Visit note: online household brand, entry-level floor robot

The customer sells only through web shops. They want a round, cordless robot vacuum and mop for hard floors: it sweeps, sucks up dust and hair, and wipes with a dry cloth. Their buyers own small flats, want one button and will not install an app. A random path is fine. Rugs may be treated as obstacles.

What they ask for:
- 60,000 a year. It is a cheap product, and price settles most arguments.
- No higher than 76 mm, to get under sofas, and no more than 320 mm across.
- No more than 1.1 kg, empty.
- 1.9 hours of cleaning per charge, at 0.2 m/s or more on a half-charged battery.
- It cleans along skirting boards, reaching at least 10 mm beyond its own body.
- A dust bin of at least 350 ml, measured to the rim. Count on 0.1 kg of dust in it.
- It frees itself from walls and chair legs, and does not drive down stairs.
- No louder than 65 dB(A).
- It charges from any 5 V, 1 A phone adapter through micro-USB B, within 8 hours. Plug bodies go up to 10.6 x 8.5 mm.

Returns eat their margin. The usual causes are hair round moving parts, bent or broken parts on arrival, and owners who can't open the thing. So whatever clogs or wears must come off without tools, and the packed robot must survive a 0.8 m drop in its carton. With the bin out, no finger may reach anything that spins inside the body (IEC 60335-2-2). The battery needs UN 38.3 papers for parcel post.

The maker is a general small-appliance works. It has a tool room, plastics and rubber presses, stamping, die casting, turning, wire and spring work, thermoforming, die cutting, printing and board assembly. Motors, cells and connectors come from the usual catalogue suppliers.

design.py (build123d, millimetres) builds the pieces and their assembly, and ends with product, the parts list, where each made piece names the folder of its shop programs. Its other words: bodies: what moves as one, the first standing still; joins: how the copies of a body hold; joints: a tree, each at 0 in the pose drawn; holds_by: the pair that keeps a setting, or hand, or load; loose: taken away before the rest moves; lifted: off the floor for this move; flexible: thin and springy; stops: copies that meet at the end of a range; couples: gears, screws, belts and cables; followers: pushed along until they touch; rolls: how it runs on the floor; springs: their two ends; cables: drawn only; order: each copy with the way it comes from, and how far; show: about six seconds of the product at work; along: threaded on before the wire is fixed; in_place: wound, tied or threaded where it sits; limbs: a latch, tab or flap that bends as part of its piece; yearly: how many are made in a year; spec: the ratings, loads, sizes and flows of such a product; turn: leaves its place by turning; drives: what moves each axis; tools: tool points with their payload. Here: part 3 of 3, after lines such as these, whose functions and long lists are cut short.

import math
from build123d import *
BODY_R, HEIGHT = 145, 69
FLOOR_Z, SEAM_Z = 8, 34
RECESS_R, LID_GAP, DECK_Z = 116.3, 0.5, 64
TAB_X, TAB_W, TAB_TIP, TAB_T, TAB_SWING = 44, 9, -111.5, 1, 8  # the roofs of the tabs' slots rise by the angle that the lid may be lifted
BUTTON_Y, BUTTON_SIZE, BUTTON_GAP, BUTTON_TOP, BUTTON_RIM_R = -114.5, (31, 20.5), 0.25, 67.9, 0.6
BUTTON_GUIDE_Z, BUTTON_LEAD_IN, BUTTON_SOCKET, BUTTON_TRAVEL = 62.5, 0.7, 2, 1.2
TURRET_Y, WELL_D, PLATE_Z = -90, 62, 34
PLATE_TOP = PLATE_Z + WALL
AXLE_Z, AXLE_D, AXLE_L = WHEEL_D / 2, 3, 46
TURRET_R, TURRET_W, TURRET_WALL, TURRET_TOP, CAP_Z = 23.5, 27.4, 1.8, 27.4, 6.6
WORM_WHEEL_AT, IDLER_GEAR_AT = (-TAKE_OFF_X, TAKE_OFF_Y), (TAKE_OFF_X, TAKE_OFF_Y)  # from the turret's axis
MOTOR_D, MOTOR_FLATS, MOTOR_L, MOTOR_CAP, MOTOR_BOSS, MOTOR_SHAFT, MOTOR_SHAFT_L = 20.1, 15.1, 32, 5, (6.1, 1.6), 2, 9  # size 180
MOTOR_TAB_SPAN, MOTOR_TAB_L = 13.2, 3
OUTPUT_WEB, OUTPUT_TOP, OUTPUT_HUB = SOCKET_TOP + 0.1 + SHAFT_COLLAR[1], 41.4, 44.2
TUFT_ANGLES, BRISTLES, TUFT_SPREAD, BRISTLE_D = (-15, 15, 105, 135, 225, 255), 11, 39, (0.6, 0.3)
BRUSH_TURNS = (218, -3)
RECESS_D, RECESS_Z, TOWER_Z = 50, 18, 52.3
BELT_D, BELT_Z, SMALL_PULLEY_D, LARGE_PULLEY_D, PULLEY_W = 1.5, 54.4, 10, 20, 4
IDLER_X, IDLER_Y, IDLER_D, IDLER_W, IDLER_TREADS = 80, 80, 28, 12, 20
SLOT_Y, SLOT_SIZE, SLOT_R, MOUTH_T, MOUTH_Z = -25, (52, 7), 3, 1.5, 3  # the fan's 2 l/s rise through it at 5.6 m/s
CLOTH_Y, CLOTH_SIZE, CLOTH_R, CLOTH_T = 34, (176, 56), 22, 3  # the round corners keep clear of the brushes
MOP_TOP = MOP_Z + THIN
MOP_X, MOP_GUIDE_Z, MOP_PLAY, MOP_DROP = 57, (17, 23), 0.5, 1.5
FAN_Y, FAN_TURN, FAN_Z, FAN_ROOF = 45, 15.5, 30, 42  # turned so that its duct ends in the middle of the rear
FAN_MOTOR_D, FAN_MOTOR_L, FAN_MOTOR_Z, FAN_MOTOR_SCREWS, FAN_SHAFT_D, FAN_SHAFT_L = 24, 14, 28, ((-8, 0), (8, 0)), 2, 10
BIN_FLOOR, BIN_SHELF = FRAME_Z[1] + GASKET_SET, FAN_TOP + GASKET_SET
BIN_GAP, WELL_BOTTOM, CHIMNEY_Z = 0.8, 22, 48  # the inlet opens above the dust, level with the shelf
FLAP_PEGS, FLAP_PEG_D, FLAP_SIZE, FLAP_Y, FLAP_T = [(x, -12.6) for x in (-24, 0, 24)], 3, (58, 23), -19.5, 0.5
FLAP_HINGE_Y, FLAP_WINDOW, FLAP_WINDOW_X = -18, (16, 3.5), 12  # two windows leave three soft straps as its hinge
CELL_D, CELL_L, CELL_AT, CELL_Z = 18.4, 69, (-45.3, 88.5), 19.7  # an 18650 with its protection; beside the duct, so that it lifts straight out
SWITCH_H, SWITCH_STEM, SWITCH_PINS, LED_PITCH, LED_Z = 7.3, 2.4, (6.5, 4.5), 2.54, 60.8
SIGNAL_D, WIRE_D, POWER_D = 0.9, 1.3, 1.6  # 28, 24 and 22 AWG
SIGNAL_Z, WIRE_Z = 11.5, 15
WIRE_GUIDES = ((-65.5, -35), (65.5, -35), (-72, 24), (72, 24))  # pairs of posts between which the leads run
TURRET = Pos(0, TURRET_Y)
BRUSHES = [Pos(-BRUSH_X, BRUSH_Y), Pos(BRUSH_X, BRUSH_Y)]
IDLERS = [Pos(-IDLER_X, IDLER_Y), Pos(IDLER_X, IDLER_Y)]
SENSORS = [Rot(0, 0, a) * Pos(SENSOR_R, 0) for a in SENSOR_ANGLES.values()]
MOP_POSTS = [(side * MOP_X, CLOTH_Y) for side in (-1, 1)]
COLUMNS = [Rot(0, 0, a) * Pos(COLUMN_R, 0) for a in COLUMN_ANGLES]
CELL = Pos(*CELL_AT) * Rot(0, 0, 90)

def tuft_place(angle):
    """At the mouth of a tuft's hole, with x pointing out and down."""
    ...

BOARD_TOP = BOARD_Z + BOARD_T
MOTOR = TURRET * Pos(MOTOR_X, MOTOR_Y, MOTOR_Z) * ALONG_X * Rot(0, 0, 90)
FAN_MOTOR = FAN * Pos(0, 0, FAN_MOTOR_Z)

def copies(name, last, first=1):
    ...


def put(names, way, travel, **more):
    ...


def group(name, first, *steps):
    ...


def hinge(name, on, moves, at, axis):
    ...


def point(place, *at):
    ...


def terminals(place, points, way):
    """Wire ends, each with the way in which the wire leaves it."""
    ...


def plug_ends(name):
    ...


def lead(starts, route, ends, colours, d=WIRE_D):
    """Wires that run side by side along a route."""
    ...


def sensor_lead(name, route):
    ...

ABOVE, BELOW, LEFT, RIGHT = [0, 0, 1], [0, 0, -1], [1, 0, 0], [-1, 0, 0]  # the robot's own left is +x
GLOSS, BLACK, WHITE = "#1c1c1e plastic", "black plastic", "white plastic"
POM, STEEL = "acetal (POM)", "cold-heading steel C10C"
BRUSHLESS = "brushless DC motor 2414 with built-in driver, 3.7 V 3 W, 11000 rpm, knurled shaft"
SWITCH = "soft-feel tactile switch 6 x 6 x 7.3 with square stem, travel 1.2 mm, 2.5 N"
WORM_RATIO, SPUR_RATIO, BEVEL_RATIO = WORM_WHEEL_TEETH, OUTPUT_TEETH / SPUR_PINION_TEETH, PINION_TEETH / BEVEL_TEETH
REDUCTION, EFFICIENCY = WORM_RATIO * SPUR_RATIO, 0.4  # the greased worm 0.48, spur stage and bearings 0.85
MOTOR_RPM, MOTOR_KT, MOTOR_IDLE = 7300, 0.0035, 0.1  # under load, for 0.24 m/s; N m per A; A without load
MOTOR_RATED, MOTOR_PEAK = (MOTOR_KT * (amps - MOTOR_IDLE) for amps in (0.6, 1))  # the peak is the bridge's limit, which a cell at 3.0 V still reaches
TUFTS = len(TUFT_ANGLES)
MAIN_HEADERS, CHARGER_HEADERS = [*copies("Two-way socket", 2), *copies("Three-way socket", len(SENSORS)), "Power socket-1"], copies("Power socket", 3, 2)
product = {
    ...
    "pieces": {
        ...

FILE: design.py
        "Fan motor": {"bought": BRUSHLESS, "material": "steel", "finish": "zinc steel", "grams": 22,
                      "threads": [{"male": False, "d": 2, "pitch": 0.4, "from": [*at, 0], "to": [*at, -3.5]} for at in FAN_MOTOR_SCREWS]},
        "Fan motor shaft": {"bought": BRUSHLESS, "material": "steel", "finish": "steel", "grams": 0.5},
        "Belt": {"bought": "round drive belt 1.5 mm, silicone 50 Shore A, endless, 225 long", "material": "silicone", "finish": "white rubber", "grams": 0.5},  # stretched 10 %; slips at 6 mN m
        "Tuft": {"bought": "tuft of PA6 brush filament, 45 long", "material": "PA6", "finish": BLACK, "grams": 0.1, "flexible": True},
        "Cell": {"bought": "lithium-ion cell 18650, 3.7 V 2600 mAh, with protection circuit, thermistor and leads", "material": "steel", "finish": "blue plastic", "grams": 48},
        "Switch body": {"bought": SWITCH, "material": "PA6", "finish": BLACK, "grams": 0.25},
        "Switch plunger": {"bought": SWITCH, "material": POM, "finish": "grey plastic", "grams": 0.03},
        "LED": {"bought": "LED 3 mm, blue, 20 mA", "material": "epoxy", "finish": "clear", "grams": 0.15},
        "Drop sensor": {"bought": "reflective infrared sensor TCRT5000", "material": "PC", "finish": BLACK, "grams": 0.5},
        "Two-way socket": {"bought": "JST PH header S2B-PH-K, 2 A", "material": "PA6", "finish": WHITE, "grams": 0.2},
        "Three-way socket": {"bought": "JST PH header S3B-PH-K, 2 A", "material": "PA6", "finish": WHITE, "grams": 0.25},
        "Power socket": {"bought": "JST XH header S3B-XH-A, 3 A", "material": "PA6", "finish": WHITE, "grams": 0.45},
        "Power plug": {"bought": "JST XH plug XHP-3, 3 A", "material": "PA6", "finish": WHITE, "grams": 0.3},
        "Two-way plug": {"bought": "JST PH plug PHR-2, 2 A", "material": "PA6", "finish": WHITE, "grams": 0.15},
        "Three-way plug": {"bought": "JST PH plug PHR-3, 2 A", "material": "PA6", "finish": WHITE, "grams": 0.2},
        **{f"{use} screw": {"bought": "TAPPING 2.6x8"} for use in ("Gearbox", "Mounting", "Turret", "Strap", "Board")},
        **{f"{use} screw": {"bought": "TAPPING 2.6x10"} for use in ("Shell", "Fan")},
        "Frame screw": {"bought": "TAPPING 2.2x6.5"}, "Post screw": {"bought": "TAPPING 2.2x13"},  # the spindle's flats carry the torque
        "Mop screw": {"bought": "washer-head tapping screw 2.6x8", "material": "steel", "finish": "zinc steel", "grams": 0.6,
                      "threads": [{"male": True, "d": 2.6, "pitch": -1.1, "from": [0, 0, 0], "to": [0, 0, -8]}]},
        "Motor screw": {"bought": "ISO7045 M2x4"},  # with a thread-locking patch
    },
    "bodies": {
        "frame": ["Lower shell-1"],
        "turret": ["Turret body-1", "Turret cap-1", *copies("Turret screw", 2)],
        "axle": ["Axle-1", "Bevel pinion-1", *copies("Wheel hub", 2), *copies("Wheel tyre", 2)],
        "upright": ["Upright shaft-1", "Output gear-1", "Bevel gear-1"],
        "worm wheel": ["Worm wheel shaft-1", "Worm wheel-1", "Take-off gear-1"],
        "idler gear": ["Idler gear-1"],
        "worm": ["Drive motor shaft-1", "Worm-1"],
        **{f"{side} brush": [f"{name}-{k}" for name in ("Brush pulley", "Brush post", "Post screw", "Brush hub")] + copies("Tuft", k * TUFTS, (k - 1) * TUFTS + 1)
           for k, side in ((1, "right"), (2, "left"))},
        **{f"{side} idler": [f"Idler hub-{k}", f"Idler tyre-{k}"] for k, side in ((1, "right"), (2, "left"))},
        "impeller": ["Fan motor shaft-1", "Impeller-1"],
        "button": ["Button-1"],
        "plunger": ["Switch plunger-1"],
        "mop": ["Mop plate-1", *copies("Hook patch", 2), *copies("Mop screw", 2)],
        "cloth": ["Mop cloth-1"],
    },
    "joins": [
        # Gears, wheels, worm, impeller and gear pin are pressed on knurls, each up to a collar or the floor of its bore; the knurls are drawn plain
        ["Worm-1", "Drive motor shaft-1", "press"], ["Impeller-1", "Fan motor shaft-1", "press"], ["Gear pin-1", "Gearbox cover-1", "press"],
        *[[gear, "Worm wheel shaft-1", "press"] for gear in ("Worm wheel-1", "Take-off gear-1")],
        *[[gear, "Upright shaft-1", "press"] for gear in ("Output gear-1", "Bevel gear-1")],
        *[[wheel, "Axle-1", "press"] for wheel in ("Bevel pinion-1", *copies("Wheel hub", 2))],
        *[[f"{kind} tyre-{k}", f"{kind} hub-{k}", "press"] for kind in ("Wheel", "Idler") for k in (1, 2)],  # stretched over the rim's bead
        *[[f"Brush hub-{k}", f"Brush post-{k}", "snap"] for k in (1, 2)],
        *[[f"Tuft-{k + 1}", f"Brush hub-{k // TUFTS + 1}", "press"] for k in range(2 * TUFTS)],  # each tuft is driven in with a wire anchor, which isn't drawn
        *[[name, "Lower shell-1", "snap"] for name in copies("Idler pin", 2) + copies("Drop sensor", len(SENSORS))],
        ["Lid-1", "Upper shell-1", "snap"], ["Bin cover-1", "Bin-1", "snap"], ["Bin cover-1", "Upper shell-1", "snap"], ["Filter frame-1", "Bin-1", "snap"],
        ["Bin-1", "Flap-1", "stake"], ["Filter cloth-1", "Filter frame-1", "weld"],  # by heat; by ultrasound
        ["Mouth gasket-1", "Mouth frame-1", "glue"], ["Fan gasket-1", "Fan cover-1", "glue"],
        *[[patch, "Mop plate-1", "glue"] for patch in copies("Hook patch", 2)],
        *[[part, "Main board-1", "solder"] for part in ("Switch body-1", "LED-1", *MAIN_HEADERS)],
        *[[part, "Charge board-1", "solder"] for part in CHARGER_HEADERS],
        *[[f"{kind} plug-{k + 1}", f"{kind} socket-{k + 1}", "press"] for kind, count in (("Two-way", 2), ("Three-way", len(SENSORS)), ("Power", 3)) for k in range(count)],  # the plugs' friction locks
    ],
    "joints": [
        hinge("drive shaft", "frame", "upright", [0, TURRET_Y, OUTPUT_HUB], ABOVE),
        # The turret's journal runs in the gearbox base; its angle is counted from the drive shaft
        hinge("turret swivel", "upright", "turret", [0, TURRET_Y, TURRET_TOP], ABOVE),
        hinge("wheels", "turret", "axle", [0, TURRET_Y, AXLE_Z], LEFT),
        hinge("worm wheel", "frame", "worm wheel", point(TURRET, *WORM_WHEEL_AT, PLATE_TOP), ABOVE),
        hinge("idler gear", "frame", "idler gear", point(TURRET, *IDLER_GEAR_AT, BELT_Z), ABOVE),
        hinge("motor", "frame", "worm", point(MOTOR, 0, 0, 0), LEFT),
        *[hinge(f"{side} brush", "frame", f"{side} brush", point(at, 0, 0, RECESS_Z), ABOVE) for side, at in zip(("right", "left"), BRUSHES)],
        *[hinge(f"{side} idler", "frame", f"{side} idler", point(at, 0, 0, IDLER_D / 2), LEFT) for side, at in zip(("right", "left"), IDLERS)],
        hinge("fan", "frame", "impeller", [0, FAN_Y, FAN_MOTOR_Z], ABOVE),
        {"name": "button", "type": "slide", "on": "frame", "moves": "button", "at": [0, BUTTON_Y, BUTTON_TOP], "axis": BELOW, "range": [0, BUTTON_TRAVEL]},
        {"name": "switch", "type": "slide", "on": "frame", "moves": "plunger", "at": [0, BUTTON_Y, BOARD_TOP + SWITCH_H], "axis": BELOW, "range": [0, BUTTON_TRAVEL]},
        {"name": "mop", "type": "slide", "on": "frame", "moves": "mop", "at": [0, CLOTH_Y, MOP_TOP], "axis": ABOVE, "range": [-MOP_DROP, FLOOR_Z - MOP_TOP],
         "holds_by": "load", "lifted": True},  # the floor carries it; it drops to its screws when the robot is picked up
        {"name": "cloth", "type": "slide", "on": "mop", "moves": "cloth", "at": [0, CLOTH_Y, CLOTH_T], "axis": BELOW, "range": [0, 10], "loose": True,
         "holds_by": ["Hook patch-1", "Mop cloth-1"]},  # hook and loop, peeled off by hand with the robot turned over
    ],
    "stops": [{"joint": "mop", "at": -MOP_DROP, "between": ["Mop screw-1", "Lower shell-1"]}, {"joint": "mop", "at": FLOOR_Z - MOP_TOP, "between": ["Mop plate-1", "Lower shell-1"]}],

    "springs": [{"copy": f"Mop spring-{k}", "from": ["mop", [*at, MOP_TOP]], "to": ["frame", [*at, MOP_GUIDE_Z[0]]]} for k, at in enumerate(MOP_POSTS, 1)],
    "followers": [{"joint": "switch", "between": ["Switch plunger-1", "Button-1"], "toward": -1}],  # the switch's own spring returns the button
    # The bevel pair is a differential. The tyres' grip keeps the turret's heading against a drag of 1.4 N, and the wheels roll;
    # against more, the shaft carries the turret round, which takes 0.05 N m with the brushes, and 0.09 on the grippiest floor.
    "couples": [
        {"follows": "turret swivel", "drive": "wheels", "ratio": BEVEL_RATIO, "between": ["Bevel gear-1", "Bevel pinion-1"]},
        {"follows": "worm wheel", "drive": "drive shaft", "ratio": -SPUR_RATIO, "between": ["Worm wheel-1", "Output gear-1"]},
        {"follows": "motor", "drive": "worm wheel", "ratio": WORM_RATIO, "between": ["Worm-1", "Worm wheel-1"]},
        {"follows": "idler gear", "drive": "worm wheel", "ratio": -1, "between": ["Idler gear-1", "Take-off gear-1"]},
        {"follows": "right brush", "drive": "worm wheel", "between": ["Brush pulley-1", "Take-off gear-1"], "belt": "Belt-1"},
        {"follows": "left brush", "drive": "idler gear", "between": ["Brush pulley-2", "Idler gear-1"], "belt": "Belt-2"},
    ],
    "drives": [
        {"joint": "drive shaft", "by": ["Drive motor-1", "Drive motor shaft-1"], "rated": round(MOTOR_RATED * REDUCTION * EFFICIENCY, 3),
         "peak": round(MOTOR_PEAK * REDUCTION * EFFICIENCY, 3), "speed": round(6 * MOTOR_RPM / REDUCTION), "brake": False},
        {"joint": "fan", "by": ["Fan motor-1", "Fan motor shaft-1"], "rated": 0.0018, "peak": 0.004, "speed": 6 * 11000, "brake": False},
    ],
    "tools": [{"on": "Bin-1", "at": [0, SLOT_Y, (BIN_FLOOR + CHIMNEY_Z) / 2], "payload_kg": 0.1}],
    "rolls": {"along": [0, -1, 0], "wheels": [["wheels", *copies("Wheel tyre", 2)], ["right idler", "Idler tyre-1"], ["left idler", "Idler tyre-2"]], "driven_by": "wheels"},
    "limbs": [{"name": "flap", "of": "Flap-1", "box": [[-FLAP_SIZE[0] / 2, -FLAP_SIZE[1] / 2, -1], [FLAP_SIZE[0] / 2, FLAP_HINGE_Y - FLAP_Y, 1]],
               "at": [0, FLAP_HINGE_Y, CHIMNEY_Z], "axis": RIGHT, "range": [0, 60]}],
    # Rails: VBUS, 5 V 1 A from the micro-USB socket, feeds the charger (TP4056, 0.6 A), which watches the cell's thermistor.
    # VBAT, 3.0 to 4.2 V from the protected cell, 1.3 A mean and 3 A at most, passes 3 A plugs, the charge board and the power lead to a resettable fuse that holds 2.6 A.
    # Drive motor (0.4 A): the bridge Q3 to Q6, by the drive lead. Each gate has its own output of the controller, whose comparator chops the lower transistor at 1 A,
    # about a quarter of the motor's stall current. After two seconds at the limit it switches off; a resettable fuse of 0.75 A in the bridge's supply backs that up.
    # Fan motor (0.8 A, 1.8 A as it starts, its own commutation): Q1, by the fan lead. Five drop sensors (16 mA each): fed through Q2, read at analogue inputs, by a lead each.
    # At a step, ahead or behind, the controller backs off by one turn of the brushes and then goes ahead at full current: the body's inertia swings the turret round as a wall does.
    # After three vain tries in a row it switches the drive off until the button is pressed.
    # The button is an input of the controller, which then switches off the bridge, Q1 and Q2. The controller's program is no part of this design.
    # The power lead's third wire tells the controller that the cell is charging, and the motors stay off. There are no brakes or encoders.
    "cables": [
        *lead(plug_ends("drive"), [(-58, -92, 55), (-69, -81, 48), (-64, -71, 44)],
              terminals(MOTOR, [(side * MOTOR_TAB_SPAN / 2, 0, -MOTOR_L - MOTOR_TAB_L) for side in (1, -1)], BELOW), ("red", "black")),
        *lead(plug_ends("fan"), [(54, -91, 51), (61, -72, 25), (*WIRE_GUIDES[1], WIRE_Z), (*WIRE_GUIDES[3], WIRE_Z), (64, 49, WIRE_Z), (36, 55, 15.5)],
              terminals(FAN_MOTOR, [(FAN_MOTOR_D / 2 + 2, y, 1.8 - FAN_MOTOR_L) for y in (2, -2)], LEFT), ("red", "black")),
        *lead(plug_ends("power"), [(-55, -101, 48), (-61, -89, 30), (-64, -62, 17), (*WIRE_GUIDES[0], WIRE_Z), (-71, -14, 17), (-90, -8.5, 22)],
              plug_ends("charger power")[::-1], ("yellow", "black", "red"), POWER_D),
        *lead(plug_ends("charger cell"), [(-88, 9, 21), (-60, 11, 16), (-47, 24, WIRE_Z), (-46, 39, 19)],
              terminals(CELL * Pos(-CELL_L / 2, 0, CELL_Z + 2), [(0, y, 0) for y in (-2, 0, 2)], RIGHT), ("red", "black", "white"), POWER_D),
        *sensor_lead("right", [(-54, -124, 52), (-68, -120, 43), (-75, -110, 35)]),
        *sensor_lead("middle", [(52, -125, 51), (41, -129, 43), (10, -131, 35)]),
        *sensor_lead("left", [(53, -118, 51), (66, -121, 43), (75, -110, 35)]),
        *sensor_lead("right rear", [(-51, -113, 47), (-51, -102, 32), (-55, -88, 16), (-62, -62, SIGNAL_Z), (*WIRE_GUIDES[0], SIGNAL_Z), (*WIRE_GUIDES[2], SIGNAL_Z),
                                    (-77, 46, 14), (-80, 60, 29), (-80, 78, 35), (-77, 98, 33)]),
        *sensor_lead("left rear", [(52, -103, 48), (54, -88, 18), (62, -62, SIGNAL_Z), (*WIRE_GUIDES[1], SIGNAL_Z), (*WIRE_GUIDES[3], SIGNAL_Z),
                                   (77, 46, 14), (80, 60, 29), (80, 78, 35), (77, 98, 33)]),
    ],
    "order": [
        group("motor", ["Drive motor-1", "Drive motor shaft-1"], put("Worm-1", LEFT, 12)),
        group("upright", "Upright shaft-1", put("Output gear-1", ABOVE, 14)),
        group("worm wheel", "Worm wheel shaft-1", put("Worm wheel-1", BELOW, 14)),
        group("axle", "Axle-1", put("Bevel pinion-1", RIGHT, 36), put("Wheel hub-1", RIGHT, 14), put("Wheel hub-2", LEFT, 14),
              put("Wheel tyre-1", RIGHT, 14), put("Wheel tyre-2", LEFT, 14)),
        # The worm, the gears, the shafts' bearings and the turret's journal and collar get PTFE grease as they go in
        group("drive", "Gearbox base-1", put("@upright", ABOVE, 35), put("Turret body-1", BELOW, 20), put("Bevel gear-1", BELOW, 16), put("@worm wheel", ABOVE, 22),
              put("@motor", ABOVE, 25), put("Gearbox cover-1", ABOVE, 25), put(copies("Gearbox screw", 3), ABOVE, 18),
              put("Take-off gear-1", ABOVE, 10), put("Idler gear-1", ABOVE, 10), put("Gear pin-1", ABOVE, 18),
              put("@axle", BELOW, 22), put("Turret cap-1", BELOW, 20), put(copies("Turret screw", 2), BELOW, 25)),
        *[group(f"idler {k}", f"Idler hub-{k}", put(f"Idler tyre-{k}", LEFT, 16), put(f"Idler pin-{k}", LEFT, 22)) for k in (1, 2)],
        *[group(f"brush {k}", f"Brush hub-{k}", *[put(f"Tuft-{(k - 1) * TUFTS + i + 1}", list(Plane(Rot(0, 0, turn) * tuft_place(a)).x_dir), 8) for i, a in enumerate(TUFT_ANGLES)])
          for k, turn in enumerate(BRUSH_TURNS, 1)],
        group("fan", "Fan housing-1", put(["Fan motor-1", "Fan motor shaft-1"], BELOW, 16), put(copies("Motor screw", 2), ABOVE, 14), put("Impeller-1", ABOVE, 12)),
        group("main board", "Main board-1", put(["Switch body-1", "Switch plunger-1"], ABOVE, 8),
              put(["LED-1", *MAIN_HEADERS], ABOVE, 12)),
        group("charge board", "Charge board-1", put(CHARGER_HEADERS, ABOVE, 8)),
        group("filter", "Filter frame-1", put("Filter cloth-1", ABOVE, 5)),
        group("bin", "Bin-1", put("Flap-1", ABOVE, 35), put("@filter", ABOVE, 18), put("Bin cover-1", ABOVE, 16)),
        group("mop", "Mop plate-1", put(copies("Hook patch", 2), BELOW, 10), put(copies("Mop spring", 2), ABOVE, 22)),
        {"put": ["Lower shell-1"]},
        put("@drive", ABOVE, 58), put(copies("Mounting screw", 4), ABOVE, 32),
        put("@idler 1", BELOW, 25), put("@idler 2", BELOW, 25),
        put("Mouth-1", ABOVE, 60), put("Mouth frame-1", ABOVE, 50), put(copies("Frame screw", 3), ABOVE, 50), put("Mouth gasket-1", ABOVE, 45),
        put(copies("Drop sensor", len(SENSORS)), ABOVE, 52), put("@mop", BELOW, 30), put(copies("Mop screw", 2), ABOVE, 42),
        put("Cell-1", ABOVE, 50), put("Cell strap-1", ABOVE, 40), put(copies("Strap screw", 2), ABOVE, 46),
        put("@charge board", ABOVE, 45), put(copies("Board screw", 6, 5), ABOVE, 48),
        put("@fan", ABOVE, 46), put("Fan cover-1", ABOVE, 28), put(copies("Fan screw", 4), ABOVE, 36), put("Fan gasket-1", ABOVE, 16),
        put(copies("Brush pulley", 2), ABOVE, 45), put(copies("Brush post", 2), BELOW, 20), put(copies("Post screw", 2), BELOW, 22),
        {"put": copies("Belt", 2), "in_place": "wound"},  # stretched over their pulleys from above
        put("@main board", ABOVE, 12), put(copies("Board screw", 4), ABOVE, 22),
        put(["Two-way plug-1", "Power plug-1", *copies("Three-way plug", 2)], RIGHT, 9), put(["Two-way plug-2", *copies("Three-way plug", 5, 3)], LEFT, 9),
        put("Power plug-3", LEFT, 9), put("Power plug-2", LEFT, 9),
        put("Button-1", ABOVE, 10), put("Upper shell-1", ABOVE, 50), put(copies("Shell screw", len(COLUMNS)), BELOW, 62),
        put("Mop cloth-1", BELOW, 10), put("@brush 1", BELOW, 16), put("@brush 2", BELOW, 16),
        put("@bin", ABOVE, 55),
        {"put": ["Lid-1"], "turn": {"at": [0, TAB_TIP, DECK_Z], "axis": LEFT, "angle": 6}, "path": [[0, 6, 0.6], [0, 0, 20]]},
    ],
    "show": [
        {"move": {"button": BUTTON_TRAVEL}, "seconds": 0.3},
        {"move": {"button": 0, "flap": 45, "fan": 720}, "light": True, "seconds": 0.5},
        {"move": {"wheels": 900, "drive shaft": -900 * BEVEL_RATIO, "fan": 7200}, "seconds": 2.2, "steady": True},
        {"move": {"drive shaft": -900 * BEVEL_RATIO - 360, "fan": 11520}, "seconds": 1.5, "steady": True},
        {"move": {"wheels": 1500, "drive shaft": -1500 * BEVEL_RATIO - 360, "fan": 15840}, "seconds": 1.5, "steady": True},
    ],
    "spec": {
        "size": [None, 2 * BODY_R, HEIGHT], "grams": 980, "volts": 3.7, "watts": 5, "run_hours": 1.9,
        "flows": [{"of": "air", "in": [0, SLOT_Y, MOUTH_Z + 1], "out": [0, BODY_R - 1, FAN_ROOF - 4], "open": {"flap": 45}}],
    },
}
